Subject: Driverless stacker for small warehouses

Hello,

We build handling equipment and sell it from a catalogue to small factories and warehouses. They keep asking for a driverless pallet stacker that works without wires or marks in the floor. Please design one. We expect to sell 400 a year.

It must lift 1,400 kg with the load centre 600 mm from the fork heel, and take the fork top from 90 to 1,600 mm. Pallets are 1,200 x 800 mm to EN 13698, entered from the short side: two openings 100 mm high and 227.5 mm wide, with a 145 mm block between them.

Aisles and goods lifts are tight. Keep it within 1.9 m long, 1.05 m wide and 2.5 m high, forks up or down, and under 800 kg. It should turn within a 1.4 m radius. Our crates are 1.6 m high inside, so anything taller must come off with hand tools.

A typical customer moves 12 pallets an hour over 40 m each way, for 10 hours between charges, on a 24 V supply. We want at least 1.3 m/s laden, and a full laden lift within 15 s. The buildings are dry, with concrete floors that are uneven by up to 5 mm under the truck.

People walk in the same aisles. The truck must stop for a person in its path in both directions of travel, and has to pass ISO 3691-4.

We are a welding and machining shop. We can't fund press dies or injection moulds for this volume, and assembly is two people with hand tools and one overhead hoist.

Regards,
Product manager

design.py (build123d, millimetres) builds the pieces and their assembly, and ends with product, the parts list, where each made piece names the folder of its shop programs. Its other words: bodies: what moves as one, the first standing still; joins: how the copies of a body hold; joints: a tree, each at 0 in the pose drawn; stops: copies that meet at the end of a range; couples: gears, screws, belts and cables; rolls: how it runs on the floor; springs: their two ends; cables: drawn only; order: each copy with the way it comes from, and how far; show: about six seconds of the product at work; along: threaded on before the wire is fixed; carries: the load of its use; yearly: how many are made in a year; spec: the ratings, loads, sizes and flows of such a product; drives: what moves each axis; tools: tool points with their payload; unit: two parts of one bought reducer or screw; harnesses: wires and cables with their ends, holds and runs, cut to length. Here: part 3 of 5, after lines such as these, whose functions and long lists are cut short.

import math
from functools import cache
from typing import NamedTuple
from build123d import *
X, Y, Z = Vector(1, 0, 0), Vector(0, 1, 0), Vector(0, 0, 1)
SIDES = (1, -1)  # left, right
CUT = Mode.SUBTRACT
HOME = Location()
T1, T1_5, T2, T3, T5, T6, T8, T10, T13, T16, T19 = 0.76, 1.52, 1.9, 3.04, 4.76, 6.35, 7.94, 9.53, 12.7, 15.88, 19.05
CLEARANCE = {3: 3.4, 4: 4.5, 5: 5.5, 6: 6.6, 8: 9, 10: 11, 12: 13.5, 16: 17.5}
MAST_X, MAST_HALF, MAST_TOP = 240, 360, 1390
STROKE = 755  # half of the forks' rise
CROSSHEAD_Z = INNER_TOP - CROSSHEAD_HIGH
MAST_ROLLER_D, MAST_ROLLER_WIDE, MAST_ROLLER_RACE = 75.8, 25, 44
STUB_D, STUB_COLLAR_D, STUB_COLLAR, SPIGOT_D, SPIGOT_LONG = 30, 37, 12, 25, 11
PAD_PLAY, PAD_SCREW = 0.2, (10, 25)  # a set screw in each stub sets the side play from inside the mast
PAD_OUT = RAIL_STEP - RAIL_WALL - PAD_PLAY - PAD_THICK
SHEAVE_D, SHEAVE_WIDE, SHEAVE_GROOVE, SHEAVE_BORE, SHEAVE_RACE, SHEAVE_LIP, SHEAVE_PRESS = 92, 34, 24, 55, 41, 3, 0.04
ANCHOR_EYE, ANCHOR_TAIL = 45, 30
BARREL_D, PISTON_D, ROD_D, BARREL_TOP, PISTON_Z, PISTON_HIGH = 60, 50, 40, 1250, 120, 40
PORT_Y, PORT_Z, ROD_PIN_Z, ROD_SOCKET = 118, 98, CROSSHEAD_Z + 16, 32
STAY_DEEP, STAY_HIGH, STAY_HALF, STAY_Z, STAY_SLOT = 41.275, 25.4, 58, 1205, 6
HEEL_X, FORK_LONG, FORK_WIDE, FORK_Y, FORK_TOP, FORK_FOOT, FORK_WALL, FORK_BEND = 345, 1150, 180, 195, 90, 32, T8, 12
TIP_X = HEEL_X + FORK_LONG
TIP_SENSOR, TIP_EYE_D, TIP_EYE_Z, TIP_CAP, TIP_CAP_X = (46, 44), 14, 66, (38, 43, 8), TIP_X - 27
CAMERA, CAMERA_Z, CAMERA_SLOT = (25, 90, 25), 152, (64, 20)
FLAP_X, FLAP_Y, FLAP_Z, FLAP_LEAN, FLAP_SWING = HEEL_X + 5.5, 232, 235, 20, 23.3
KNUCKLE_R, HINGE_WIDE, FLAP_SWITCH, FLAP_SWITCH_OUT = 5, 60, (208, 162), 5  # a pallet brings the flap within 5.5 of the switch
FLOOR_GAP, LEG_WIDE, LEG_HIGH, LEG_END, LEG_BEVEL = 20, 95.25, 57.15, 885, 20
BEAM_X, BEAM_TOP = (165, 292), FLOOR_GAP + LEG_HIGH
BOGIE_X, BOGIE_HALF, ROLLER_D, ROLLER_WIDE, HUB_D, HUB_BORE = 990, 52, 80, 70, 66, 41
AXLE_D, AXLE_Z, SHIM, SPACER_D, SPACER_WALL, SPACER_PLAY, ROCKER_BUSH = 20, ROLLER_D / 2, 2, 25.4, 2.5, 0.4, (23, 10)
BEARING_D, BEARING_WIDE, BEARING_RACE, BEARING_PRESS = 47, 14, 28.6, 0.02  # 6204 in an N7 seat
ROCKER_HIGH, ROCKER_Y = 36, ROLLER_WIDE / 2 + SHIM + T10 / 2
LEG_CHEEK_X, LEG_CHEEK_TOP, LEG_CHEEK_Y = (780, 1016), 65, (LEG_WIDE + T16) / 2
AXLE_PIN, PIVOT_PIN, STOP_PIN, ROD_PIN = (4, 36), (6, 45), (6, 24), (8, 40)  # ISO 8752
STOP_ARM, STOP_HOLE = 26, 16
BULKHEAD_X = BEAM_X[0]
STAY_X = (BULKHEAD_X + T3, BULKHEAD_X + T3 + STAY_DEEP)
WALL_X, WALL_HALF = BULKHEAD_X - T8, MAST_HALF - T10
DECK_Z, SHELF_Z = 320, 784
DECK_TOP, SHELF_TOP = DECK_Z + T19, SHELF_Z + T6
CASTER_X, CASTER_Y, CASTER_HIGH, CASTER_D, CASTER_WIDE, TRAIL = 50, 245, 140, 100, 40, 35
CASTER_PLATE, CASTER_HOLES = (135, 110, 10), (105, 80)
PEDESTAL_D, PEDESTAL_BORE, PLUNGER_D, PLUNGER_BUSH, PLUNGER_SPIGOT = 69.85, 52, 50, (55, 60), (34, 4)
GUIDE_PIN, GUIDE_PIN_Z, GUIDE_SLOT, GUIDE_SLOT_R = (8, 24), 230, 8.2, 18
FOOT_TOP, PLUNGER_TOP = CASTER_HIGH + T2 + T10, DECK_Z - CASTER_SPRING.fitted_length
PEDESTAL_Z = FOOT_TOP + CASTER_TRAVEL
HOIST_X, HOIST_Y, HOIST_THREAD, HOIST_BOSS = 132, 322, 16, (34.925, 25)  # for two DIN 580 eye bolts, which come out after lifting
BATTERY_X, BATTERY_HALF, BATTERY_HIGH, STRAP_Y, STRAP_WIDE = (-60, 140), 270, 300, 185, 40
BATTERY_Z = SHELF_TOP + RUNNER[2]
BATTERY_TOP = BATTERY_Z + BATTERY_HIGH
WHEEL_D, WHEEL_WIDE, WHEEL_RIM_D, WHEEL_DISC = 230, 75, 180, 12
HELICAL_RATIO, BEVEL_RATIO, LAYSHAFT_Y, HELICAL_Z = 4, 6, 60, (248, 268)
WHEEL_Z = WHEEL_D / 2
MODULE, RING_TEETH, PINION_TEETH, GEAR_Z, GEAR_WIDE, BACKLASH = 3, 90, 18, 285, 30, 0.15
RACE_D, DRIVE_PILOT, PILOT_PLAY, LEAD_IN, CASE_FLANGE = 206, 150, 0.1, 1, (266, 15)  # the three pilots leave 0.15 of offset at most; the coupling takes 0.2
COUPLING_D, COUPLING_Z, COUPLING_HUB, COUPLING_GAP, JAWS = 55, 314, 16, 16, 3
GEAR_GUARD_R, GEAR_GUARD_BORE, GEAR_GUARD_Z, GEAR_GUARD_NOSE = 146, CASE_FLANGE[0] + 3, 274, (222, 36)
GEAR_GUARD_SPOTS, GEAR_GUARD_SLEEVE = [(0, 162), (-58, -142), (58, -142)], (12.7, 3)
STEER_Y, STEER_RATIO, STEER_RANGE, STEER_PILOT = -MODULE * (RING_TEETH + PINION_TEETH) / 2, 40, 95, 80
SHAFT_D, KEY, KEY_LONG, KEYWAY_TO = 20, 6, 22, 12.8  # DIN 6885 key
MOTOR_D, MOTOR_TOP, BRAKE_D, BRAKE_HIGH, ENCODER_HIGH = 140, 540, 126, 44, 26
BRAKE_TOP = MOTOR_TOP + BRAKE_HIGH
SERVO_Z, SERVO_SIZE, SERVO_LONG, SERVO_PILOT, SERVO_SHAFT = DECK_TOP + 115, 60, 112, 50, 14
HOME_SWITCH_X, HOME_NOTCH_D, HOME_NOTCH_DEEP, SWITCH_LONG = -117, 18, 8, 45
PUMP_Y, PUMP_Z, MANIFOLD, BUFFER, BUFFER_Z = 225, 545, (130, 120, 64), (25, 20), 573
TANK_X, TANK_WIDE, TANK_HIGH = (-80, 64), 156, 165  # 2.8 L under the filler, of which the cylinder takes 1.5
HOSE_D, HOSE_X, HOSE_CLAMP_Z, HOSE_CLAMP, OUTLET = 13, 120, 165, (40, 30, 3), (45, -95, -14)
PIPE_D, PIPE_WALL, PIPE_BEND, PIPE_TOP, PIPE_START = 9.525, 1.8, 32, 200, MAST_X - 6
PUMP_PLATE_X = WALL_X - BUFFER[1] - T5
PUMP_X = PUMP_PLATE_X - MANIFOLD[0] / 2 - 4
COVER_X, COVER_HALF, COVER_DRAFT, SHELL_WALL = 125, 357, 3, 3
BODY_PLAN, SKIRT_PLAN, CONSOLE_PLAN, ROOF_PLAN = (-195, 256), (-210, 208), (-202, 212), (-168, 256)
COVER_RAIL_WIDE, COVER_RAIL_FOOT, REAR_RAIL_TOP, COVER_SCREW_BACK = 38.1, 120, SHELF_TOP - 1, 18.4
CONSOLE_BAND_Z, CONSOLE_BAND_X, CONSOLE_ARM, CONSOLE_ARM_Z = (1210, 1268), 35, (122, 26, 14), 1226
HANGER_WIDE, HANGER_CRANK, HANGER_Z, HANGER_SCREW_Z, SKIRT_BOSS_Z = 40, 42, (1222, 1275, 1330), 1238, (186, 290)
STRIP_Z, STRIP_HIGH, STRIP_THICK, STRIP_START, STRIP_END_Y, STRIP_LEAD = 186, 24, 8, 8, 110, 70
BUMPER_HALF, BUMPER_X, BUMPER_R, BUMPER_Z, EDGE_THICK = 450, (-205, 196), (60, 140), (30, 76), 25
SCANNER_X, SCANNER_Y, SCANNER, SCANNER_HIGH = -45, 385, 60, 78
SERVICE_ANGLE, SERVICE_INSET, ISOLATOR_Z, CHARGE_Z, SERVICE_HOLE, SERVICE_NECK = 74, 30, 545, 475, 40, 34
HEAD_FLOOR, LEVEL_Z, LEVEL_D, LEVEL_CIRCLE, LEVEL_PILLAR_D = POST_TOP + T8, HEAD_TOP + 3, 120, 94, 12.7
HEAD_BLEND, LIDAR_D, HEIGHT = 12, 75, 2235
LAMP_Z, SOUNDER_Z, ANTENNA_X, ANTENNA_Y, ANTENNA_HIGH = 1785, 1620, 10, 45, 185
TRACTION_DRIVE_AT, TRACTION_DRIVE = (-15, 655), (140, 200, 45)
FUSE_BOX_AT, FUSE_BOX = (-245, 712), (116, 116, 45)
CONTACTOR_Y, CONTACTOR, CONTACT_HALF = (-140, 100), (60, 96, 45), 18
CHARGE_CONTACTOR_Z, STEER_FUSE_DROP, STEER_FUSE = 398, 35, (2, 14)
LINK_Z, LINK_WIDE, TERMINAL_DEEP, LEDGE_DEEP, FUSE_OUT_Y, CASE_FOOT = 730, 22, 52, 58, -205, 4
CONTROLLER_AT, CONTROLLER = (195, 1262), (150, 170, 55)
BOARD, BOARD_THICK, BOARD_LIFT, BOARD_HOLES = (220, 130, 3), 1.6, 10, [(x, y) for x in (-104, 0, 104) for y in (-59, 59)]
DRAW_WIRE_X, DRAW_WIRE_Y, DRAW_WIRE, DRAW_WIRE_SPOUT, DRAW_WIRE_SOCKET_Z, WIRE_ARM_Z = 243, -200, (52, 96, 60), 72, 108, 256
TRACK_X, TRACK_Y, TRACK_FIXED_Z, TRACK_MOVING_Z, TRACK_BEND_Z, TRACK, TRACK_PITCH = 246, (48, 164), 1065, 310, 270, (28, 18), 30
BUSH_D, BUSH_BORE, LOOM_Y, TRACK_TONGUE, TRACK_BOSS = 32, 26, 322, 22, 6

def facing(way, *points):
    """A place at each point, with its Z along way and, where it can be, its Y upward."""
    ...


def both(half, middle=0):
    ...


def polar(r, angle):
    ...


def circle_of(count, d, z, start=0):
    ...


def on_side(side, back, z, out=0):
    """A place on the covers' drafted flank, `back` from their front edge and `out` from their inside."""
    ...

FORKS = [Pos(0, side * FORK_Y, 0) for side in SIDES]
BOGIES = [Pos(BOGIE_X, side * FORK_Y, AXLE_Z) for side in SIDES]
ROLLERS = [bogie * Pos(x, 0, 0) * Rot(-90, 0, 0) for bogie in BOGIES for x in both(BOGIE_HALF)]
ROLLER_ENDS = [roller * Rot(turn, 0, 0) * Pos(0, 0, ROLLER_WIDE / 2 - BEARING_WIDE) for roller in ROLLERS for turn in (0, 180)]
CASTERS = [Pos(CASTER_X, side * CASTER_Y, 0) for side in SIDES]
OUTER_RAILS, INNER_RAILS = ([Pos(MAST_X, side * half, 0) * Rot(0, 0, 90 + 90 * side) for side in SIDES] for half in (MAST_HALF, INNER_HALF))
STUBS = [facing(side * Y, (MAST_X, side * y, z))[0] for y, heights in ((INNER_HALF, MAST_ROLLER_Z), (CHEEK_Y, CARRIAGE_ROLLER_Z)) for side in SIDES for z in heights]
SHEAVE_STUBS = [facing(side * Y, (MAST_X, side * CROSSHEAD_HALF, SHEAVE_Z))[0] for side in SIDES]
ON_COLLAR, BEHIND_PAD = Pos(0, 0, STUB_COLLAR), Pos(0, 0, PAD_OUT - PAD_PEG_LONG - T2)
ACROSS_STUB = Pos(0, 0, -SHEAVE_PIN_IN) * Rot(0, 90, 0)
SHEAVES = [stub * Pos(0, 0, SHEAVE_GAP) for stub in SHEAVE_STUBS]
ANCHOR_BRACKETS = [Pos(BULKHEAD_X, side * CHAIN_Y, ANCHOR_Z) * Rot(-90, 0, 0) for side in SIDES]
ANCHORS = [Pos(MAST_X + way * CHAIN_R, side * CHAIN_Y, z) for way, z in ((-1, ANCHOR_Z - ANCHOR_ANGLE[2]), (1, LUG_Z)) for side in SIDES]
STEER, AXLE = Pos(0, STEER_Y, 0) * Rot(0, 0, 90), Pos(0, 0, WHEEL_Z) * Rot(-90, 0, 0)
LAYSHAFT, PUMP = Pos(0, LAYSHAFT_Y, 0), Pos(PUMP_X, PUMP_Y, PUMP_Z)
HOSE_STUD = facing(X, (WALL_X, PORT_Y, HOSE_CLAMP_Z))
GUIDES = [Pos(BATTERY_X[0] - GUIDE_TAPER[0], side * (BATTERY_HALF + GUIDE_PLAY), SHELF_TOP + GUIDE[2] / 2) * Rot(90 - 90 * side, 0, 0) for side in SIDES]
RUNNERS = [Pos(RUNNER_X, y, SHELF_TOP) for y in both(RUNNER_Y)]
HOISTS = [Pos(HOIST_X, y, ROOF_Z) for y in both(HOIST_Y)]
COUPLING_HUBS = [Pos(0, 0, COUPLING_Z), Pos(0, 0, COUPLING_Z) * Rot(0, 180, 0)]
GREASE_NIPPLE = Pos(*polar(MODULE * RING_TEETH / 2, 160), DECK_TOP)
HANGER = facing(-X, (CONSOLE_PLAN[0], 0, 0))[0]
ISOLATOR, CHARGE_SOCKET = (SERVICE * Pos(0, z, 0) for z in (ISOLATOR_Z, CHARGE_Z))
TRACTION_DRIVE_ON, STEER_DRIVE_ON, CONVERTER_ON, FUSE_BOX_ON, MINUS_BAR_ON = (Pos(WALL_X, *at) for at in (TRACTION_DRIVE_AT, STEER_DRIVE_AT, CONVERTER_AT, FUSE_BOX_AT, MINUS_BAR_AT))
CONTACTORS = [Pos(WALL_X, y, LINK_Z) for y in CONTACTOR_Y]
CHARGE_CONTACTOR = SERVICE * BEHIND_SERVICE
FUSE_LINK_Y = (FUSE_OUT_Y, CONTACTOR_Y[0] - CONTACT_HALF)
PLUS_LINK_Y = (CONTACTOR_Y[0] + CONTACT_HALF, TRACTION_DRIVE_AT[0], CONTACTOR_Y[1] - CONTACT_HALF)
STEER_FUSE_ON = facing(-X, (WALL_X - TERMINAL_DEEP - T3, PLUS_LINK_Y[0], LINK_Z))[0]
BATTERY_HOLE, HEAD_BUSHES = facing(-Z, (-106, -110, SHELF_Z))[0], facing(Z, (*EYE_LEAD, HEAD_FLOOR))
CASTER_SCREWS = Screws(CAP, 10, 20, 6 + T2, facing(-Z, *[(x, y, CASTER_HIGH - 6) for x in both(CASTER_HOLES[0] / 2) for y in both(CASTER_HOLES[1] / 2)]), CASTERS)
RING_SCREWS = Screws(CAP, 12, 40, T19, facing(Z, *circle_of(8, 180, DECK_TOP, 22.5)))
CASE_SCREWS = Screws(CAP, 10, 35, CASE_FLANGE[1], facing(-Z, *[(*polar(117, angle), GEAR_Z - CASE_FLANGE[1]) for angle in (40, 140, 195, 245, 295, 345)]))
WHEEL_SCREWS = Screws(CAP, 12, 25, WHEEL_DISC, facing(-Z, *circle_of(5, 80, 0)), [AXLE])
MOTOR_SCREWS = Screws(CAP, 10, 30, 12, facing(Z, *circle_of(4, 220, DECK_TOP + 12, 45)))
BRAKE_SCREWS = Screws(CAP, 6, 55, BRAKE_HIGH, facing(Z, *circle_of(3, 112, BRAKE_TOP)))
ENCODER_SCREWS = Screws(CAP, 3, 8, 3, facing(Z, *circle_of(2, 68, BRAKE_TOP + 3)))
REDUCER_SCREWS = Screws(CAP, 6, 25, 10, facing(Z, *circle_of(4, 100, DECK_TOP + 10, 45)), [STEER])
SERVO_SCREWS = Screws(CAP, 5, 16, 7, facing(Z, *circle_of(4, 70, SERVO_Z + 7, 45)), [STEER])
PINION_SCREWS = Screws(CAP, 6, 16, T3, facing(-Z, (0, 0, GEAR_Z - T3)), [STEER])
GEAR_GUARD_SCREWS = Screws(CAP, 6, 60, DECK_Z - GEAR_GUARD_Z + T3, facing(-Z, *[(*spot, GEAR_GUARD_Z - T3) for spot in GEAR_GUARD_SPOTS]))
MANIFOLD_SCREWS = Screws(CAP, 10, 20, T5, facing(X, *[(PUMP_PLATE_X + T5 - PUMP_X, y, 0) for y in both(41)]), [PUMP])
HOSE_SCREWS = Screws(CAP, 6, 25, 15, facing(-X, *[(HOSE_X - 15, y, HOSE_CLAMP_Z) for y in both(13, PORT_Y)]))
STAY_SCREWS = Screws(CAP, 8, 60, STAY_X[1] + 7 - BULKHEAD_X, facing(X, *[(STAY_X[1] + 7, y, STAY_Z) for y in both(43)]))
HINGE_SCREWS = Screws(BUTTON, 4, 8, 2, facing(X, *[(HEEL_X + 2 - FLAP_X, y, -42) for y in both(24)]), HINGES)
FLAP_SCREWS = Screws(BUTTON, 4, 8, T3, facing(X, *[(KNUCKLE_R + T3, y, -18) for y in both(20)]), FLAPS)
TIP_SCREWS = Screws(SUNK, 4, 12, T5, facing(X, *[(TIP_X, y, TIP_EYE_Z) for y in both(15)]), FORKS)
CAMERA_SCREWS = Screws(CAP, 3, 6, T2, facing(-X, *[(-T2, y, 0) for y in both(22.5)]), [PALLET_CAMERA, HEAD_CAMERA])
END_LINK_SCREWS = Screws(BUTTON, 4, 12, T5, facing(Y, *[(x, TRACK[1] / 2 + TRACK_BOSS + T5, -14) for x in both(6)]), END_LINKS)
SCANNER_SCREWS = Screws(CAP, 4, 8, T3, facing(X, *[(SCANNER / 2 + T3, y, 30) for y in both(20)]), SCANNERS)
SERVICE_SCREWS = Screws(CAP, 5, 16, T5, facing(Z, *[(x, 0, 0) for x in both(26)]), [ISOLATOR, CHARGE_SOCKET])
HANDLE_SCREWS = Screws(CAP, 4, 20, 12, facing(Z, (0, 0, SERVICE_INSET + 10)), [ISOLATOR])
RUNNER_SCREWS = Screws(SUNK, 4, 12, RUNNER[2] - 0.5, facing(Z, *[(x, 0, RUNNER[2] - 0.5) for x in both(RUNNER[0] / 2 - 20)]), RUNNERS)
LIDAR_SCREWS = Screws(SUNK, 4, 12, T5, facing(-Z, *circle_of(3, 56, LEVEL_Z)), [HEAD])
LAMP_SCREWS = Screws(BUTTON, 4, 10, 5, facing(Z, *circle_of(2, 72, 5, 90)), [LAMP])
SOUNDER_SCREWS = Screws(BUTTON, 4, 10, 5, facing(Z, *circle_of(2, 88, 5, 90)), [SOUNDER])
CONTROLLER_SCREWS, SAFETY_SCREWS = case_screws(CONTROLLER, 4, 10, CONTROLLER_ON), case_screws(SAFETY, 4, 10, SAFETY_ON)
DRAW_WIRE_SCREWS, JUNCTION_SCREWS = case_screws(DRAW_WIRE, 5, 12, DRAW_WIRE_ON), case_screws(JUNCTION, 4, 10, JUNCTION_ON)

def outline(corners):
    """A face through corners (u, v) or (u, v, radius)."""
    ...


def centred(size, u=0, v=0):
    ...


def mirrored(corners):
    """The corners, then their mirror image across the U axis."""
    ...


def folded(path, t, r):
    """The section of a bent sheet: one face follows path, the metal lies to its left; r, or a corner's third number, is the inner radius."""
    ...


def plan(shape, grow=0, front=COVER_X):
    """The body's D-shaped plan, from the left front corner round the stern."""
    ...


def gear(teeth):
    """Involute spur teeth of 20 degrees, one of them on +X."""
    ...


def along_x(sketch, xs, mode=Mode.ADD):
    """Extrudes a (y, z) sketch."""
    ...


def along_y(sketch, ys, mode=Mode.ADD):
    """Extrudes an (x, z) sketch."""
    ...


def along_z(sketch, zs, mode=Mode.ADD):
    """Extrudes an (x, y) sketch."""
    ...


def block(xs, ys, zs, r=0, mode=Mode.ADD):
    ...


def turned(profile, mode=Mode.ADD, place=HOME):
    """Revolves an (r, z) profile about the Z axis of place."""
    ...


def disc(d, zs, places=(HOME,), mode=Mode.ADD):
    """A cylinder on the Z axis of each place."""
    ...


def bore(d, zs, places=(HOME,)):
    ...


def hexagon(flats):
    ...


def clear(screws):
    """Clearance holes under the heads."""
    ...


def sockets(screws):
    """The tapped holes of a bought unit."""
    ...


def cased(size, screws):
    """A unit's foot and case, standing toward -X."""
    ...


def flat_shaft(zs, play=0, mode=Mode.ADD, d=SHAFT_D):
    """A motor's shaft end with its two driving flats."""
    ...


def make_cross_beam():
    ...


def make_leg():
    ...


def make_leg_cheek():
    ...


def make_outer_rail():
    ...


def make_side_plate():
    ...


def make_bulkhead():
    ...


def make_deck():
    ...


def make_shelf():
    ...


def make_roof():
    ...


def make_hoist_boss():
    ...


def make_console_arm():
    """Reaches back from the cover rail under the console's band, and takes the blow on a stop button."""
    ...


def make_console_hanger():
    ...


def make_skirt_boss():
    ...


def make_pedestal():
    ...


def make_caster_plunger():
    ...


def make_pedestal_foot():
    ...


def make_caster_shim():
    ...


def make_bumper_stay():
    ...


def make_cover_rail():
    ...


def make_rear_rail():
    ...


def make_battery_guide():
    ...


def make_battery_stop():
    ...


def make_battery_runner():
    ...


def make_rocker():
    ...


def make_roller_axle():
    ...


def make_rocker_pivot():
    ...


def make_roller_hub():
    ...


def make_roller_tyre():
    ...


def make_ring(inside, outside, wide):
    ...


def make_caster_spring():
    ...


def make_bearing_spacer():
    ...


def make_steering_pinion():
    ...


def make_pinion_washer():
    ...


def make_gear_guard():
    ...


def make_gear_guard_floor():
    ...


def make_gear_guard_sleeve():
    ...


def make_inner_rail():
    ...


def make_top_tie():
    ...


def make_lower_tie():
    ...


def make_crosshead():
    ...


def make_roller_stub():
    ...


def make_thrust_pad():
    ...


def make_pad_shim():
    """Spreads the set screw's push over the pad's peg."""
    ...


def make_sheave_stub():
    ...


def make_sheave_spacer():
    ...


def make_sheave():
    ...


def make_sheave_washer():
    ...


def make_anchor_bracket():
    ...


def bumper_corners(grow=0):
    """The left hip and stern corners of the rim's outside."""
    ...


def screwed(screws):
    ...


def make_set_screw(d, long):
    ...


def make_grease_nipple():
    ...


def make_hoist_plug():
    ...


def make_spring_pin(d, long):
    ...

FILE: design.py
def key_seat(mode):
    along_x(centred((KEY - 0.02, KEY_LONG, KEY / 2 - 0.1), 0, GEAR_Z + GEAR_WIDE / 2), (KEYWAY_TO - 0.3 - KEY, KEYWAY_TO - 0.3), mode)


def make_key():
    with BuildPart() as key:
        key_seat(Mode.ADD)
    return key.part


def make_board_standoff():
    with BuildPart() as standoff:
        along_z(hexagon(5.5), (-BOARD_LIFT, 0))
        disc(3, (-BOARD_LIFT - 6, -BOARD_LIFT))
        bore(3, (-7, 0))
    return standoff.part


def make_bush(d=BUSH_D, inside=BUSH_BORE, long=9):
    with BuildPart() as bush:
        turned([(inside / 2, -long, 1), (d / 2 + 0.4, -long, 1), (d / 2 + 0.4, 0), (d / 2 + 3, 0), (d / 2 + 3, 2), (inside / 2, 2, 1.5)])
    return bush.part


def make_tie_mount():
    with BuildPart() as mount:
        along_z(centred((20, 20, 2)), (0, 2))
        along_z(centred((8, 14, 1)), (2, 6))
        along_z(centred((8, 6)), (2, 4.2), CUT)
    return mount.part


def make_buffer():
    with BuildPart() as buffer:
        disc(BUFFER[0], (0, BUFFER[1]))
        disc(8, (-10, 0))
        bore(8, (BUFFER[1] - 9, BUFFER[1]))
    return buffer.part


# Bought: casters

def make_caster_plate():
    with BuildPart() as plate:
        along_z(centred(CASTER_PLATE), (CASTER_HIGH - 6, CASTER_HIGH))
        disc(80, (CASTER_HIGH - 18, CASTER_HIGH - 6))
        disc(20, (CASTER_HIGH - 26, CASTER_HIGH - 18))
        disc(32, (CASTER_HIGH - 31, CASTER_HIGH - 26))
        clear(CASTER_SCREWS)
    return plate.part


def make_caster_fork():
    crown, axle = (CASTER_HIGH - 25.9, CASTER_HIGH - 18.05), CASTER_D / 2
    leg = outline([(28, crown[0]), (-28, crown[0]), (-TRAIL - 20, axle - 16, 10), (-TRAIL + 12, axle - 16, 14)])
    with BuildPart() as fork:
        disc(80, crown)
        bore(20.1, crown)
        for y in both(CASTER_WIDE / 2 + 2.7):
            along_y(leg, both(2.5, y))
        disc(15, both(CASTER_WIDE / 2 + 9), facing(Y, (-TRAIL, 0, axle)))
    return fork.part


def make_caster_wheel():
    half = CASTER_WIDE / 2
    with BuildPart() as wheel:
        turned(mirrored([(7.55, half), (20, half), (23, half - 7), (34, half - 7), (37, half), (CASTER_D / 2, half, 5)]))
    return wheel.part


# Bought: drive unit. The wheel shaft's parts lie along Z, from the wheel's middle plane.

def make_ring_inner():
    middle, pilot = GEAR_Z + GEAR_WIDE / 2, (DRIVE_PILOT - PILOT_PLAY) / 2
    with BuildPart() as ring:
        turned([(65, GEAR_Z + 4), (RACE_D / 2, GEAR_Z + 4), (RACE_D / 2, middle - 5), (RACE_D / 2 + 5, middle), (RACE_D / 2, middle + 5), (RACE_D / 2, DECK_Z),
                (pilot, DECK_Z), (pilot, DECK_Z + 6 - LEAD_IN), (pilot - LEAD_IN, DECK_Z + 6), (65, DECK_Z + 6)])
        sockets(RING_SCREWS)
    return ring.part


def make_ring_gear():
    middle, race = GEAR_Z + GEAR_WIDE / 2, RACE_D / 2 + 0.1
    with BuildPart() as ring:
        along_z(gear(RING_TEETH), (GEAR_Z, GEAR_Z + GEAR_WIDE))
        turned([(0, GEAR_Z), (race, GEAR_Z), (race, middle - 5), (race + 5, middle), (race, middle + 5), (race, DECK_Z), (0, DECK_Z)], CUT)
        sockets(CASE_SCREWS)
        bore(HOME_NOTCH_D, (-HOME_NOTCH_DEEP, 0), [Pos(HOME_SWITCH_X, 0, GEAR_Z + GEAR_WIDE)])  # the home switch lets go over it
    return ring.part


def make_gear_case():
    flange_z, head_z = GEAR_Z - CASE_FLANGE[1], WHEEL_D + 10
    with BuildPart() as case:
        disc(CASE_FLANGE[0], (flange_z, GEAR_Z))
        disc(RACE_D + 0.2 - PILOT_PLAY, (GEAR_Z, GEAR_Z + 3))
        chamfer(case.edges().group_by(Axis.Z)[-1], LEAD_IN / 2)
        disc(140, (head_z, flange_z), [Pos(0, 46, 0)])  # helical stage
        block(both(40), (45, 108), (WHEEL_Z, head_z), 18)
        turned([(0, 32), (45, 32), (45, 45), (75, 45, 6), (75, 98, 8), (45, 110), (0, 110)], place=AXLE)  # bevel stage
        disc(16, (0, 10), facing(Y, (0, 102, WHEEL_Z - 56), (0, 104, head_z - 25)))  # drain plug and breather
        bore(62, (32, 100), [AXLE])
        bore(46, (100, 103), [AXLE])
        bore(132, (62, 82), [AXLE])
        bore(32.2, (HELICAL_Z[0] - 0.1, GEAR_Z + 3))
        bore(42.2, (HELICAL_Z[1], GEAR_Z - 3.9))
        bore(100, (HELICAL_Z[0] - 0.1, HELICAL_Z[1] + 0.1), [LAYSHAFT])
        bore(17.1, (WHEEL_Z + 60, GEAR_Z - 4), [LAYSHAFT])
        bore(23, (WHEEL_Z + 48, WHEEL_Z + 65), [LAYSHAFT])
        clear(CASE_SCREWS)
    return case.part


def make_input_pinion():
    with BuildPart() as pinion:
        disc(2 * LAYSHAFT_Y / (1 + HELICAL_RATIO) - 0.4, (HELICAL_Z[0], GEAR_Z))
        disc(42, (HELICAL_Z[1] + 1, GEAR_Z - 4))
        disc(32, (GEAR_Z - 4, COUPLING_Z - COUPLING_GAP / 2 - COUPLING_HUB))
        flat_shaft((GEAR_Z, COUPLING_Z - COUPLING_GAP / 2))
        chamfer(pinion.edges().group_by(Axis.Z)[-1], LEAD_IN)
    return pinion.part


def jaw(angle):
    """A jaw's plan; jaws and the spider's arms share the circle evenly."""
    return outline([polar(r, angle + side * 45 / JAWS) for r, side in ((14, -1), (COUPLING_D / 2 - 0.5, -1), (COUPLING_D / 2 - 0.5, 1), (14, 1))])


def make_coupling_hub():
    face = -COUPLING_GAP / 2
    with BuildPart() as hub:
        disc(COUPLING_D, (face - COUPLING_HUB, face))
        for k in range(JAWS):
            along_z(jaw(360 * k / JAWS), (face, -face - 2))
        chamfer(hub.edges().group_by(Axis.Z)[-1], 2.5)
        flat_shaft((face - COUPLING_HUB, face), -0.01, CUT)
    return hub.part


def make_coupling_spider():
    with BuildPart() as spider:
        disc(COUPLING_D - 4, both(COUPLING_GAP / 2))
        bore(SHAFT_D + 2, both(COUPLING_GAP / 2))
        for k in range(2 * JAWS):
            along_z(jaw(180 * k / JAWS), both(COUPLING_GAP / 2), CUT)
    return spider.part


def make_layshaft():
    with BuildPart() as shaft:
        turned([(0, WHEEL_Z + 50), (50 / BEVEL_RATIO, WHEEL_Z + 50), (63 / BEVEL_RATIO, WHEEL_Z + 63), (8.5, WHEEL_Z + 63), (8.5, GEAR_Z - 5), (0, GEAR_Z - 5)])
        disc(2 * LAYSHAFT_Y * HELICAL_RATIO / (1 + HELICAL_RATIO), HELICAL_Z)
    return shaft.part


def make_wheel_shaft():
    with BuildPart() as shaft:
        turned([(0, 2), (21.5, 2), (22.45, 3), (22.45, WHEEL_DISC), (52, WHEEL_DISC), (52, 30), (17.45, 30), (17.45, 62.1), (24, 62.1), (24, 72), (47, 72), (50, 68.6), (63, 70.8), (63, 80), (24, 80), (24, 81.9), (17.45, 81.9), (17.45, 101), (0, 101)])
        sockets(WHEEL_SCREWS)
    return shaft.part


def make_wheel_centre():
    half, rim = WHEEL_WIDE / 2, WHEEL_RIM_D / 2
    with BuildPart() as centre:
        turned([(22.5, 0), (rim - 10, 0, 8), (rim - 8, -half), (rim, -half), (rim, half), (rim - 8, half), (rim - 10, WHEEL_DISC, 8), (22.5, WHEEL_DISC)])
        clear(WHEEL_SCREWS)
    return centre.part


def make_drive_tyre():
    with BuildPart() as tyre:
        turned(mirrored([(WHEEL_RIM_D / 2, WHEEL_WIDE / 2), (WHEEL_D / 2, WHEEL_WIDE / 2 - 2, 6)]))
    return tyre.part


MOTOR_BEARING_Z = (DECK_TOP + 2, MOTOR_TOP - 18)
PHASE_STUDS = facing(-X, *[(-MOTOR_D / 2 - 26, y, MOTOR_TOP - 50) for y in (-28, 0, 28)])


def make_traction_stator():
    with BuildPart() as stator:
        disc(DRIVE_PILOT - PILOT_PLAY, (DECK_TOP - 7, DECK_TOP + 12))
        chamfer(stator.edges().group_by(Axis.Z)[0], LEAD_IN)
        bore(COUPLING_D + 15, (DECK_Z, DECK_TOP))
        for angle in (45, 135):
            along_z(Rot(0, 0, angle) * centred((244, 28, 10)), (DECK_TOP, DECK_TOP + 12))
        disc(MOTOR_D, (DECK_TOP, MOTOR_TOP))
        along_x(centred((90, 44, 5), 0, MOTOR_TOP - 50), (-MOTOR_D / 2 - 26, -50))
        disc(8, (0, 16), PHASE_STUDS)
        bore(81, (MOTOR_BEARING_Z[0] + BEARING_WIDE, MOTOR_BEARING_Z[1]))
        bore(BEARING_D, (MOTOR_BEARING_Z[0], MOTOR_BEARING_Z[1] + BEARING_WIDE))
        bore(36, (DECK_Z, MOTOR_TOP))
        clear(MOTOR_SCREWS)
        sockets(BRAKE_SCREWS)
    return stator.part


def make_traction_rotor():
    low, high = MOTOR_BEARING_Z[0] + BEARING_WIDE + 0.1, MOTOR_BEARING_Z[1] - 0.1
    with BuildPart() as rotor:
        flat_shaft((COUPLING_Z + COUPLING_GAP / 2, DECK_TOP))
        chamfer(rotor.edges().group_by(Axis.Z)[0], LEAD_IN)
        disc(SHAFT_D, (COUPLING_Z + COUPLING_GAP / 2 + COUPLING_HUB, MOTOR_TOP))
        disc(27, (low, high))
        disc(80, (low + 25, high - 25))
        flat_shaft((MOTOR_TOP, MOTOR_TOP + 24))
        disc(10, (MOTOR_TOP, BRAKE_TOP + 16))
    return rotor.part


def make_brake():
    with BuildPart() as brake:
        disc(BRAKE_D, (MOTOR_TOP, BRAKE_TOP))
        bore(98, (MOTOR_TOP + 4, MOTOR_TOP + 14))
        bore(34, (MOTOR_TOP, BRAKE_TOP))
        clear(BRAKE_SCREWS)
        sockets(ENCODER_SCREWS)
    return brake.part


def make_brake_disc():
    with BuildPart() as lining:
        disc(95, (MOTOR_TOP + 4.15, MOTOR_TOP + 13.85))
        disc(30, (MOTOR_TOP + 2, MOTOR_TOP + 22))
        flat_shaft((MOTOR_TOP, BRAKE_TOP), 0.01, CUT)
    return lining.part


def make_traction_encoder():
    with BuildPart() as encoder:
        disc(78, (BRAKE_TOP, BRAKE_TOP + 3))
        disc(58, (BRAKE_TOP, BRAKE_TOP + ENCODER_HIGH))
        bore(10.6, (BRAKE_TOP, BRAKE_TOP + 18))
        clear(ENCODER_SCREWS)
    return encoder.part


# Bought: steering gearmotor

def make_reducer_case():
    with BuildPart() as case:
        disc(STEER_PILOT - 0.1, (DECK_TOP - 8, SERVO_Z - 22))
        along_z(centred((90, 90, 8)), (DECK_TOP, DECK_TOP + 10))
        along_z(centred((SERVO_SIZE, SERVO_SIZE, 4)), (SERVO_Z - 22, SERVO_Z))
        bore(25.1, (DECK_Z, SERVO_Z))
        bore(60.4, (DECK_TOP + 29.9, DECK_TOP + 75.1))
        bore(SERVO_PILOT, (SERVO_Z - 4, SERVO_Z))
        clear(REDUCER_SCREWS)
        sockets(SERVO_SCREWS)
    return case.part


def make_reducer_output():
    with BuildPart() as output:
        disc(SHAFT_D - 0.02, (GEAR_Z + 1, GEAR_Z + GEAR_WIDE))
        disc(25, (GEAR_Z + GEAR_WIDE, DECK_TOP + 30))
        disc(60, (DECK_TOP + 30, DECK_TOP + 75))  # planet carriers
        bore(12.4, (DECK_TOP + 55, DECK_TOP + 75))
        key_seat(CUT)
        sockets(PINION_SCREWS)
    return output.part


def make_reducer_sun():
    with BuildPart() as sun:
        disc(12, (DECK_TOP + 55.2, DECK_TOP + 76))
        disc(24.9, (DECK_TOP + 76, SERVO_Z - 5))
        flat_shaft((SERVO_Z - 30, SERVO_Z), 0.01, CUT, SERVO_SHAFT)
    return sun.part


def make_servo_stator():
    with BuildPart() as stator:
        along_z(centred((SERVO_SIZE, SERVO_SIZE, 4)), (SERVO_Z, SERVO_Z + SERVO_LONG))
        for x, y, _ in circle_of(4, 80, 0, 45):
            along_z(centred((19, 19, 5), x, y), (SERVO_Z + SERVO_SCREWS.grip, SERVO_Z + SERVO_LONG), CUT)
        disc(SERVO_PILOT - 0.05, (SERVO_Z - 3, SERVO_Z))
        bore(SERVO_SHAFT + 0.1, (SERVO_Z - 3, SERVO_Z + 90))
        bore(31, (SERVO_Z + 14.9, SERVO_Z + 72.1))
        clear(SERVO_SCREWS)
    return stator.part


def make_servo_rotor():
    with BuildPart() as rotor:
        flat_shaft((SERVO_Z - 30, SERVO_Z - 4), d=SERVO_SHAFT)
        disc(SERVO_SHAFT, (SERVO_Z - 4, SERVO_Z + 88))
        disc(30, (SERVO_Z + 15, SERVO_Z + 72))
    return rotor.part

# Bought: hydraulics and chain ends

def make_cylinder_barrel():
    ear = (STAY_X[1], BULKHEAD_X + STAY_SCREWS.grip)
    axis = [Pos(MAST_X, 0, 0)]
    with BuildPart() as barrel:
        disc(BARREL_D, (BEAM_TOP, BARREL_TOP), axis)
        disc(SPIGOT_D - 0.3, (BEAM_TOP - SPIGOT_LONG, BEAM_TOP), axis)
        block(ear, both(STAY_HALF), both(STAY_HIGH / 2, STAY_Z))
        disc(24, (0, PORT_Y), facing(Y, (MAST_X, 0, PORT_Z)))  # hose-burst valve
        block(both(18, MAST_X), both(14, PORT_Y), both(14, PORT_Z), 3)  # G3/8 elbow with a cutting ring
        bore(PIPE_D, (0, 20), facing(-X, (PIPE_START, PORT_Y, PORT_Z)))
        bore(10, (-6, PORT_Y + 6), facing(Y, (MAST_X, 0, PORT_Z)))  # oil way, from the pipe to under the piston
        bore(6, (0, PISTON_Z - PORT_Z), facing(Z, (MAST_X, 0, PORT_Z)) + facing(-X, (MAST_X, PORT_Y, PORT_Z)))
        bore(PISTON_D, (PISTON_Z, PISTON_Z + PISTON_HIGH + STROKE), axis)
        bore(ROD_D + 0.2, (PISTON_Z, BARREL_TOP), axis)
        for seat in STAY_SCREWS.seats:
            along_x(centred((CLEARANCE[8] + STAY_SLOT, CLEARANCE[8], 4.4), seat.position.Y, STAY_Z), ear, CUT)
    return barrel.part


def make_cylinder_rod():
    with BuildPart() as rod:
        disc(PISTON_D - 0.2, (PISTON_Z, PISTON_Z + PISTON_HIGH))
        disc(ROD_D, (PISTON_Z, CROSSHEAD_Z))
        disc(SPIGOT_D - 0.2, (CROSSHEAD_Z, CROSSHEAD_Z + ROD_SOCKET - 3))
        bore(ROD_PIN[0], both(ROD_D), facing(X, (0, 0, ROD_PIN_Z)))
    return rod.part


def make_manifold():
    with BuildPart() as manifold:
        block((-MANIFOLD[0] / 2, PUMP_PLATE_X - PUMP_X), both(MANIFOLD[1] / 2), both(MANIFOLD[2] / 2), 4)
        for z in both(15):  # relief and check valves
            along_x(Pos(-44, z) * hexagon(19), (-MANIFOLD[0] / 2 - 22, -MANIFOLD[0] / 2))
        disc(20, (0, -OUTLET[1]), facing(-Y, (OUTLET[0], 0, 0)))
        along_z(centred((24, 24, 3), *OUTLET[:2]), (OUTLET[2], 12))  # G3/8 elbow
        sockets(MANIFOLD_SCREWS)
    return manifold.part


def make_oil_tank():
    with BuildPart() as tank:
        block(TANK_X, both(TANK_WIDE / 2), (-MANIFOLD[2] / 2 - TANK_HIGH, -MANIFOLD[2] / 2), 18)
        fillet(tank.edges().group_by(Axis.Z)[0], 10)
        disc(30, (0, 20), facing(-X, (TANK_X[0], 0, -MANIFOLD[2] / 2 - 24)))
    return tank.part


PUMP_STUDS = facing(-X, (-66, 0, 165), (-66, 0, 115))


def make_pump_motor():
    with BuildPart() as motor:
        turned([(0, MANIFOLD[2] / 2), (57, MANIFOLD[2] / 2), (57, 212, 8), (0, 212)])
        along_x(centred((28, 84, 6), 0, 140), (-66, -40))
        disc(8, (0, 16), PUMP_STUDS)
    return motor.part


def make_solenoid_valve():
    with BuildPart() as valve:
        turned([(0, 0), (13, 0), (13, 8), (19, 8), (19, 56, 3), (6, 56), (6, 62), (10, 62), (10, 72, 2), (0, 72)])
    return valve.part


def clamp_half(xs):
    along_x(centred(HOSE_CLAMP, PORT_Y, HOSE_CLAMP_Z), xs)
    bore(PIPE_D, both(HOSE_CLAMP[1]), [Pos(HOSE_X, PORT_Y, HOSE_CLAMP_Z)])


def make_hose_clamp_base():
    with BuildPart() as base:
        clamp_half((HOSE_X, WALL_X))
        disc(8, (0, 10), HOSE_STUD)
        sockets(HOSE_SCREWS)
    return base.part


def make_hose_clamp_cap():
    with BuildPart() as cap:
        clamp_half((HOSE_X - HOSE_SCREWS.grip, HOSE_X))
        clear(HOSE_SCREWS)
    return cap.part


def make_chain_anchor():
    with BuildPart() as anchor:
        disc(16, (-ANCHOR_TAIL, ANCHOR_EYE))
        along_y(outline([(-10, ANCHOR_EYE), (10, ANCHOR_EYE), (10, ANCHOR_EYE + 36, 8), (-10, ANCHOR_EYE + 36, 8)]), both(14))
        block(both(10), both(9), (ANCHOR_EYE + 14, ANCHOR_EYE + 36), mode=CUT)
        disc(6, both(16), facing(Y, (0, 0, ANCHOR_EYE + 25)))
    return anchor.part


# Bought: carriage fittings

def make_fixed_leaf():
    back = HEEL_X - FLAP_X
    with BuildPart() as leaf:
        block((back, back + 2), both(HINGE_WIDE / 2), (-50, 0))
        disc(2 * KNUCKLE_R - 0.6, both(HINGE_WIDE / 2), facing(Y, (0, 0, 0)))
        bore(2 * KNUCKLE_R + 2, both(15.1), facing(Y, (0, 0, 0)))
        disc(5, both(HINGE_WIDE / 2), facing(Y, (0, 0, 0)))
        clear(HINGE_SCREWS)
    return leaf.part


def make_moving_leaf():
    with BuildPart() as leaf:
        block((0, KNUCKLE_R), both(HINGE_WIDE / 2), (-26, -KNUCKLE_R - 1))
        block((0, KNUCKLE_R), both(15), (-26, 0))
        disc(2 * KNUCKLE_R - 0.6, both(15), facing(Y, (0, 0, 0)))
        bore(5.1, both(15), facing(Y, (0, 0, 0)))
        sockets(FLAP_SCREWS)
    return leaf.part


def make_proximity_switch(d):
    with BuildPart() as switch:
        turned([(0, 0), (d / 2 - 0.6, 0), (d / 2, 0.6), (d / 2, SWITCH_LONG - 5), (4, SWITCH_LONG), (0, SWITCH_LONG)])
    return switch.part


def make_tip_sensor():
    front, top = TIP_X - T5, FORK_TOP - T6 - 0.5
    with BuildPart() as sensor:
        block((front - TIP_SENSOR[0], front), both(TIP_SENSOR[1] / 2), (TIP_EYE_Z - 13, top), 2)
        along_z(centred((TIP_CAP[0] - 1, TIP_CAP[1] - 1, TIP_CAP[2]), TIP_CAP_X), (top, FORK_TOP))
        sockets(TIP_SCREWS)
    return sensor.part


def make_camera():
    with BuildPart() as camera:
        along_x(centred((*CAMERA[1:], 10)), (0, CAMERA[0]))
        bore(11, (-1, 0), facing(X, *[(CAMERA[0], y, 0) for y in (-22, 0, 22)]))
        sockets(CAMERA_SCREWS)
    return camera.part


def make_energy_chain():
    (fixed, moving), (wide, thick) = TRACK_Y, TRACK
    r = (moving - fixed) / 2

    def section(half):
        bottom = TRACK_BEND_Z - r - half
        return folded([(fixed - half, TRACK_FIXED_Z - TRACK_PITCH), (fixed - half, bottom), (moving + half, bottom), (moving + half, TRACK_MOVING_Z - TRACK_PITCH)], 2 * half, r - half - 0.5)

    with BuildPart() as chain:
        along_x(section(thick / 2), both(wide / 2, TRACK_X))
        along_x(section(thick / 2 - 3), both(wide / 2 - 3, TRACK_X), CUT)
        with Locations(*[(TRACK_X, fixed, z) for z in range(TRACK_BEND_Z + 15, TRACK_FIXED_Z - 2 * TRACK_PITCH, TRACK_PITCH)]):
            Box(wide - 6, thick, 16, mode=CUT)
    return chain.part


def make_end_link():
    wide, thick = TRACK
    with BuildPart() as link:
        along_z(centred(TRACK), (-TRACK_PITCH, 0))
        along_z(centred((wide - 6, thick - 6)), (-TRACK_PITCH, 0), CUT)
        block(both(wide / 2), (thick / 2, thick / 2 + TRACK_BOSS), (-24, -4))
        block(both(5), (thick / 2 - 3, thick / 2), (0, TRACK_TONGUE))  # strain relief
        sockets(END_LINK_SCREWS)
    return link.part


# Bought: electrics

def ledge_studs(z, *ys):
    return facing(Z, *[(-LEDGE_DEEP, y, z) for y in ys])


DRIVE_STUDS, FUSE_STUDS, MINUS_STUDS = ledge_studs(-5, -56, -28, 0, 28, 56), ledge_studs(-26, -45, -15, 15), ledge_studs(5, -72, -44, -16, 12, 42, 72)
DRIVE_POST, FUSE_POST = (facing(-X, (-TERMINAL_DEEP, y - at[0], LINK_Z - at[1])) for y, at in ((PLUS_LINK_Y[1], TRACTION_DRIVE_AT), (FUSE_OUT_Y, FUSE_BOX_AT)))
CONTACT_POSTS = facing(-X, *[(-TERMINAL_DEEP, y, 0) for y in both(CONTACT_HALF)])
ISOLATOR_STUDS, CHARGE_STUDS = (facing(-Z, *[(x, 0, -T5 - deep) for x in both(CONTACT_HALF)]) for deep in (30, TERMINAL_DEEP))
STEER_FUSE_STUD = Pos(0, -STEER_FUSE_DROP, STEER_FUSE[1])
LUG_STUDS = [place * stud for place, studs in ((TRACTION_DRIVE_ON, DRIVE_STUDS), (FUSE_BOX_ON, FUSE_STUDS), (MINUS_BAR_ON, MINUS_STUDS), (CONTACTORS[1], CONTACT_POSTS[1:]), (PUMP, PUMP_STUDS), (ISOLATOR, ISOLATOR_STUDS),
                                               (CHARGE_SOCKET, CHARGE_STUDS[:1]), (CHARGE_CONTACTOR, CONTACT_POSTS[:1]), (HOME, PHASE_STUDS), (STEER_FUSE_ON, [STEER_FUSE_STUD])) for stud in studs]
TERMINAL_NUTS = [stud * Pos(0, 0, 2) * Rot(0, 0, 15) for stud in LUG_STUDS]
LINK_NUTS = [*facing(-X, *[(WALL_X - TERMINAL_DEEP - T3, y, LINK_Z) for y in FUSE_LINK_Y + PLUS_LINK_Y[1:]]), STEER_FUSE_ON * Pos(0, 0, STEER_FUSE[0]),
             *[stud * Pos(0, 0, T3) for stud in (CHARGE_SOCKET * CHARGE_STUDS[1], CHARGE_CONTACTOR * CONTACT_POSTS[1])]]
LINKS_ON = Location(Plane((WALL_X - TERMINAL_DEEP - T3, 0, LINK_Z), x_dir=Y, z_dir=X))


def posts(places):
    disc(20, (-10, 0), places)
    disc(8, (0, 16), places)


def make_cased_unit(size, screws, studs=(), terminals=()):
    with BuildPart() as unit:
        cased(size, screws)
        if studs:
            z = studs[0].position.Z
            block((-LEDGE_DEEP - 10, 1 - size[2]), both(size[0] / 2 - 2), (z - 14, z))
            disc(8, (0, 16), studs)
        if terminals:
            posts(terminals)
    return unit.part


def make_steering_fuse():
    bar, high = STEER_FUSE
    with BuildPart() as fuse:
        along_z(centred((LINK_WIDE, STEER_FUSE_DROP + LINK_WIDE, 4), 0, -STEER_FUSE_DROP / 2), (0, bar))
        along_z(centred((LINK_WIDE, LINK_WIDE, 4), 0, -STEER_FUSE_DROP), (bar, high))
        disc(8, (0, 16), [STEER_FUSE_STUD])
        bore(CLEARANCE[8], (0, bar))
    return fuse.part


def make_controller():
    wide, high, deep = CONTROLLER
    with BuildPart() as controller:
        cased(CONTROLLER, CONTROLLER_SCREWS)
        with Locations(*[(-deep, y, 38) for y in range(-60, 61, 12)]):
            Box(16, 7, 80, mode=CUT)  # cooling fins
    return controller.part


def make_draw_wire():
    with BuildPart() as encoder:
        cased(DRAW_WIRE, DRAW_WIRE_SCREWS)
        disc(14, (0, DRAW_WIRE_SPOUT), facing(-X, (0, 0, 0)))
    return encoder.part


def make_wire_eye():
    with BuildPart() as eye:
        disc(6, (0, 10))
        along_z(hexagon(10), (-14, 0))
    return eye.part


def service_body(studs):
    along_z(centred((68, 56, 8)), (studs[0].position.Z, -T5))
    disc(8, (0, 16), studs)
    sockets(SERVICE_SCREWS)


def isolator_spindle(mode):
    along_z(centred((10, 10)), (0, SERVICE_INSET - 2), mode)


def make_isolator():
    with BuildPart() as isolator:
        service_body(ISOLATOR_STUDS)
        disc(SERVICE_NECK, (-T5, SERVICE_INSET - 14))
        isolator_spindle(Mode.ADD)
        sockets(HANDLE_SCREWS)
    return isolator.part


def make_isolator_handle():
    with BuildPart() as handle:  # its wing stands outside the cover
        disc(SERVICE_NECK, (SERVICE_INSET - 13, SERVICE_INSET + 6))
        along_z(centred((14, 54, 6)), (SERVICE_INSET + 4, SERVICE_INSET + 24))
        isolator_spindle(CUT)
        clear(HANDLE_SCREWS)
        bore(8, (0, 14), HANDLE_SCREWS.seats)
    return handle.part


def make_charge_socket():
    with BuildPart() as socket:
        service_body(CHARGE_STUDS)
        disc(SERVICE_NECK, (-T5, SERVICE_INSET - 2))
        bore(9, (4, SERVICE_INSET), [Pos(x, 0, 0) for x in both(8)])
        bore(3, (14, SERVICE_INSET), [Pos(0, y, 0) for y in both(10)])  # pilot contacts
    return socket.part


def make_charge_cap():
    with BuildPart() as cap:
        disc(SERVICE_HOLE - 2, (SERVICE_INSET - 10, SERVICE_INSET + 4))
        disc(SERVICE_HOLE + 6, (SERVICE_INSET + 4, SERVICE_INSET + 8))
        bore(SERVICE_NECK - 1, (0, SERVICE_INSET - 2))
    return cap.part


BATTERY_PLUG, BMS_SOCKET = Vector(BATTERY_X[0] - 20, BATTERY_HOLE.position.Y, BATTERY_TOP - 130), Vector(-20, 240, BATTERY_TOP)


def make_battery():
    with BuildPart() as battery:
        block(BATTERY_X, both(BATTERY_HALF), (BATTERY_Z, BATTERY_TOP), 8)
        fillet(battery.edges().group_by(Axis.Z)[-1], 5)
        block((BATTERY_PLUG.X - 16, BATTERY_X[0]), both(30, BATTERY_PLUG.Y), (BATTERY_PLUG.Z, BATTERY_PLUG.Z + 70))  # SB175 socket
        along_x(centred((90, 36, 5), BATTERY_PLUG.Y, BATTERY_PLUG.Z + 96), (BATTERY_X[0] - 14, BATTERY_X[0]))  # lid of the main fuse
        for side in SIDES:
            along_x(centred((100, 32, 12), side * 100, BATTERY_Z + 60), (BATTERY_X[0], BATTERY_X[0] + 25), CUT)  # low grips, to draw it onto a trolley
            bore(30, (-25, 0), facing(side * Y, (sum(BATTERY_X) / 2, side * BATTERY_HALF, BATTERY_TOP - 35)))  # for lifting hooks
    return battery.part


def make_scanner():
    with BuildPart() as scanner:
        along_z(centred((SCANNER, SCANNER, 6)), (0, 44))
        turned([(0, 44), (25, 44), (28, SCANNER_HIGH - 8), (28, SCANNER_HIGH, 3), (0, SCANNER_HIGH)])
        sockets(SCANNER_SCREWS)
    return scanner.part


def make_safety_edge():
    with BuildPart() as edge:
        along_z(folded(mirrored([(BUMPER_X[1] - 3 * T5, BUMPER_HALF), *bumper_corners(T5)])[::-1], EDGE_THICK, 0), BUMPER_Z)
        flanks = [face for face in edge.faces().filter_by(lambda f: abs(f.normal_at().Z) < 0.1) if abs(face.normal_at().X - 1) > 0.01 and face.normal_at().dot(face.center()) > 0]
        fillet([e for face in flanks for e in face.edges().filter_by(Axis.Z, reverse=True)], 16)
    return edge.part


def make_light_strip():
    front, corner = plan(SKIRT_PLAN, SHELL_WALL, COVER_X - STRIP_START)[:2]
    with BuildPart() as strip:
        along_z(folded([(corner[0], STRIP_END_Y), corner[:2], front], STRIP_THICK, corner[2]), both(STRIP_HIGH / 2))
    return strip.part


def panel_neck():
    disc(22, (-16, 0))
    disc(20, (-38, -16))


def make_screen():
    with BuildPart() as screen:
        along_z(centred((118, 88, 7)), (0, 12))
        along_z(centred((102, 72, 2)), (11, 12), CUT)
        panel_neck()
    return screen.part


def make_stop_button():
    with BuildPart() as button:
        turned([(0, 0), (15, 0), (15, 10), (10, 10), (10, 17), (20, 17), (20, 28, 5), (0, 30)])
        panel_neck()
    return button.part


def make_push_button(key=False):
    with BuildPart() as button:
        turned([(0, 0), (15, 0), (14, 8), (11, 8), (11, 10), (0, 10)])
        panel_neck()
        if key:
            along_z(centred((2.5, 10)), (2, 10), CUT)
    return button.part


def make_lidar_base():
    with BuildPart() as base:
        turned([(0, LEVEL_Z + T5), (LIDAR_D / 2, LEVEL_Z + T5), (LIDAR_D / 2, HEIGHT - 56), (0, HEIGHT - 56)])
        sockets(LIDAR_SCREWS)
    return base.part


def make_lidar_hood():
    with BuildPart() as hood:
        turned([(0, HEIGHT - 56), (LIDAR_D / 2 - 1, HEIGHT - 56), (LIDAR_D / 2 - 2, HEIGHT, 7), (0, HEIGHT)])
    return hood.part


def make_status_lamp():
    with BuildPart() as lamp:
        turned([(0, 0), (42, 0), (42, 5), (30, 5), (28, 50, 22), (0, 50)])
        clear(LAMP_SCREWS)
    return lamp.part


def make_sounder():
    with BuildPart() as sounder:
        along_z(centred((72, 102, 30)), (0, 5))
        turned([(0, 5), (35, 5), (33, 24, 4), (26, 24), (10, 17), (8, 22), (0, 22)])
        clear(SOUNDER_SCREWS)
    return sounder.part


def make_antenna():
    with BuildPart() as antenna:
        turned([(0, -T10 - 3), (6, -T10 - 3), (6, 0), (12, 0), (11, 22), (6.5, 30), (4.5, ANTENNA_HIGH, 3), (0, ANTENNA_HIGH)])
    return antenna.part


def band_sag(wide):
    """How far a flat of this width stands off the inside of the console band's corner."""
    r = CONSOLE_PLAN[1] - T3
    return r - math.sqrt(r * r - wide * wide / 4)


def at(places, piece):
    return [place * piece for place in places]


if __name__ == "__main__":
    assembly = Compound(children=[
        HOME * make_cross_beam(),  # Cross beam-1
        *at(FORKS, make_leg()),  # Leg
        *at([bogie * Pos(0, y, 0) for bogie in BOGIES for y in both(LEG_CHEEK_Y)], make_leg_cheek()),  # Leg cheek
        *at(OUTER_RAILS, make_outer_rail()),  # Outer rail
        *at([HOME, Pos(0, -WALL_HALF - MAST_HALF, 0)], make_side_plate()),  # Side plate
        HOME * make_bulkhead(),  # Bulkhead-1
        HOME * make_deck(),  # Deck-1
        HOME * make_shelf(),  # Shelf-1
        HOME * make_roof(),  # Roof-1
        HOME * make_gear_guard(),  # Gear guard-1
        HOME * make_gear_guard_floor(),  # Gear guard floor-1
        *at([Pos(*spot, GEAR_GUARD_Z) for spot in GEAR_GUARD_SPOTS], make_gear_guard_sleeve()),  # Gear guard sleeve
        *screwed(GEAR_GUARD_SCREWS),  # Gear guard screw
        GREASE_NIPPLE * make_grease_nipple(),  # Grease nipple-1
        *at([hoist * Pos(0, 0, -HOIST_BOSS[1]) for hoist in HOISTS], make_hoist_boss()),  # Hoist boss
        *at([hoist * Pos(0, 0, T10) for hoist in HOISTS], make_hoist_plug()),  # Hoist plug
        HANGER * make_console_hanger(),  # Console hanger-1
        *at([on_side(side, 0, CONSOLE_ARM_Z) * Rot(0, 0, 90 - 90 * side) for side in SIDES], make_console_arm()),  # Console arm
        *at(facing(-X, *[(SKIRT_PLAN[0], 0, z) for z in SKIRT_BOSS_Z]), make_skirt_boss()),  # Skirt boss
        *at(CASTERS, make_pedestal()),  # Pedestal
        *at(CASTERS, make_pedestal_foot()),  # Pedestal foot
        *at(CASTERS, make_caster_plunger()),  # Caster plunger
        *at([caster * Pos(0, 0, PEDESTAL_Z + LEAD_IN) for caster in CASTERS], make_ring(PLUNGER_D + 0.02, PLUNGER_BUSH[0] + 0.05, PLUNGER_BUSH[1])),  # Plunger bush
        *at([caster * Pos(0, 0, PLUNGER_TOP) for caster in CASTERS], make_caster_spring()),  # Caster spring
        *at([caster * Pos(-GUIDE_SLOT_R - 0.5 - GUIDE_PIN[1] / 2, 0, GUIDE_PIN_Z) * Rot(0, 90, 0) for caster in CASTERS], make_spring_pin(*GUIDE_PIN)),  # Guide pin
        HOME * make_bumper_stay(),  # Bumper stay-1
        *at([on_side(side, COVER_SCREW_BACK, 0) for side in SIDES], make_cover_rail()),  # Cover rail
        HOME * make_rear_rail(),  # Rear rail-1
        *at(GUIDES, make_battery_guide()),  # Battery guide
        HOME * make_battery_stop(),  # Battery stop-1
        *at(RUNNERS, make_battery_runner()),  # Battery runner
        *screwed(RUNNER_SCREWS),  # Runner screw
        *at([bogie * Pos(0, y, 0) for bogie in BOGIES for y in both(ROCKER_Y)], make_rocker()),  # Rocker
        *at([bogie * Pos(0, y - ROCKER_BUSH[1] / 2, 0) * Rot(-90, 0, 0) for bogie in BOGIES for y in both(ROCKER_Y)], make_ring(AXLE_D + 0.02, ROCKER_BUSH[0] + 0.05, ROCKER_BUSH[1])),  # Rocker bush
        *at(ROLLERS, make_roller_axle()),  # Roller axle
        *at([bogie * Rot(-90, 0, 0) for bogie in BOGIES], make_rocker_pivot()),  # Rocker pivot
        *at(ROLLERS, make_roller_hub()),  # Roller hub
        *at(ROLLERS, make_roller_tyre()),  # Roller tyre
        *at([roller * Pos(0, 0, BEARING_WIDE + (SPACER_PLAY - ROLLER_WIDE) / 2) for roller in ROLLERS], make_bearing_spacer()),  # Bearing spacer
        *at(ROLLER_ENDS, make_ring(AXLE_D, BEARING_RACE, BEARING_WIDE)),  # Roller bearing inner
        *at(ROLLER_ENDS, make_ring(BEARING_RACE + 0.1, BEARING_D, BEARING_WIDE)),  # Roller bearing outer
        *at([end * Pos(0, 0, BEARING_WIDE) for end in ROLLER_ENDS], make_ring(AXLE_D + 0.1, 28, SHIM)),  # Roller shim
        *at([bogie * Pos(x, y, 0) for bogie in BOGIES for x in both(BOGIE_HALF) for y in both(ROCKER_Y)], make_spring_pin(*AXLE_PIN)),  # Axle pin
        *at([bogie * Pos(0, y, (FLOOR_GAP + LEG_CHEEK_TOP) / 2 - AXLE_Z) for bogie in BOGIES for y in both(LEG_CHEEK_Y)], make_spring_pin(*PIVOT_PIN)),  # Pivot pin
        *at([bogie * Pos(-STOP_ARM, y, 0) * Rot(90, 0, 0) for bogie in BOGIES for y in both(LEG_CHEEK_Y + (T16 - STOP_PIN[1]) / 2)], make_spring_pin(*STOP_PIN)),  # Stop pin
        *at(CASTERS, make_caster_shim()),  # Caster shim
        *at(CASTERS, make_caster_plate()),  # Caster plate
        *at(CASTERS, make_caster_fork()),  # Caster fork
        *at([caster * Pos(-TRAIL, 0, CASTER_D / 2) * Rot(-90, 0, 0) for caster in CASTERS], make_caster_wheel()),  # Caster wheel
        *screwed(CASTER_SCREWS),  # Caster screw
        HOME * make_ring_inner(),  # Slewing ring inner-1
        HOME * make_ring_gear(),  # Slewing ring gear-1
        HOME * make_gear_case(),  # Gear case-1
        HOME * make_input_pinion(),  # Input pinion-1
        *at(COUPLING_HUBS, make_coupling_hub()),  # Coupling hub
        COUPLING_HUBS[0] * make_coupling_spider(),  # Coupling spider-1
        LAYSHAFT * make_layshaft(),  # Layshaft-1
        AXLE * make_wheel_shaft(),  # Wheel shaft-1
        *at([AXLE * Pos(0, 0, z) for z in (44, 82)], make_ring(35, 62, 18)),  # Wheel taper bearing
        AXLE * Pos(0, 0, 33) * make_ring(35, 62, 8),  # Wheel lip seal-1
        AXLE * make_wheel_centre(),  # Wheel centre-1
        AXLE * make_drive_tyre(),  # Drive tyre-1
        HOME * make_traction_stator(),  # Traction stator-1
        HOME * make_traction_rotor(),  # Traction rotor-1
        *at([Pos(0, 0, z) for z in MOTOR_BEARING_Z], make_ring(SHAFT_D + 0.1, BEARING_D, BEARING_WIDE)),  # Motor bearing
        HOME * make_brake(),  # Brake-1
        HOME * make_brake_disc(),  # Brake disc-1
        HOME * make_traction_encoder(),  # Traction encoder-1
        *screwed(RING_SCREWS),  # Ring screw
        *screwed(CASE_SCREWS),  # Case screw
        *screwed(WHEEL_SCREWS),  # Wheel screw
        *screwed(MOTOR_SCREWS),  # Motor screw
        *screwed(BRAKE_SCREWS),  # Brake screw
        *screwed(ENCODER_SCREWS),  # Encoder screw
        STEER * make_reducer_case(),  # Reducer case-1
        STEER * make_reducer_output(),  # Reducer output-1
        STEER * make_reducer_sun(),  # Reducer sun-1
        STEER * make_servo_stator(),  # Servo stator-1
        STEER * make_servo_rotor(),  # Servo rotor-1
        STEER * Pos(0, 0, GEAR_Z) * make_steering_pinion(),  # Steering pinion-1
        STEER * make_key(),  # Pinion key-1
        STEER * Pos(0, 0, GEAR_Z - T3) * make_pinion_washer(),  # Pinion washer-1
        *screwed(REDUCER_SCREWS),  # Reducer screw
        *screwed(SERVO_SCREWS),  # Servo screw
        *screwed(PINION_SCREWS),  # Pinion screw
        *at(INNER_RAILS, make_inner_rail()),  # Inner rail
        HOME * make_top_tie(),  # Top tie-1
        HOME * make_lower_tie(),  # Lower tie-1
        HOME * make_crosshead(),  # Crosshead-1
        *at(STUBS, make_roller_stub()),  # Roller stub
        *at([stub * ON_COLLAR for stub in STUBS], make_ring(STUB_D, MAST_ROLLER_RACE, MAST_ROLLER_WIDE)),  # Mast roller inner
        *at([stub * ON_COLLAR for stub in STUBS], make_ring(MAST_ROLLER_RACE + 0.1, MAST_ROLLER_D, MAST_ROLLER_WIDE)),  # Mast roller outer
        *at([stub * BEHIND_PAD for stub in STUBS], make_pad_shim()),  # Pad shim
        *at([stub * BEHIND_PAD * Pos(0, 0, -PAD_SCREW[1]) * Rot(180, 0, 0) for stub in STUBS], make_set_screw(*PAD_SCREW)),  # Pad screw
        *at([stub * Pos(0, 0, PAD_OUT) for stub in STUBS], make_thrust_pad()),  # Thrust pad
        *at(SHEAVE_STUBS, make_sheave_stub()),  # Sheave stub
        *at([stub * ACROSS_STUB for stub in SHEAVE_STUBS], make_spring_pin(*ROD_PIN)),  # Stub pin
        *at(SHEAVE_STUBS, make_sheave_spacer()),  # Sheave spacer
        *at(SHEAVES, make_sheave()),  # Sheave
        *at(SHEAVES, make_ring(STUB_D, SHEAVE_RACE, SHEAVE_WIDE)),  # Sheave bearing inner
        *at(SHEAVES, make_ring(SHEAVE_RACE + 0.1, SHEAVE_BORE, SHEAVE_WIDE)),  # Sheave bearing outer
        *at([sheave * Pos(0, 0, SHEAVE_WIDE) for sheave in SHEAVES], make_sheave_washer()),  # Sheave washer

        *at(ANCHOR_BRACKETS, make_anchor_bracket()),  # Anchor bracket
        *at(ANCHORS, make_chain_anchor()),  # Chain anchor
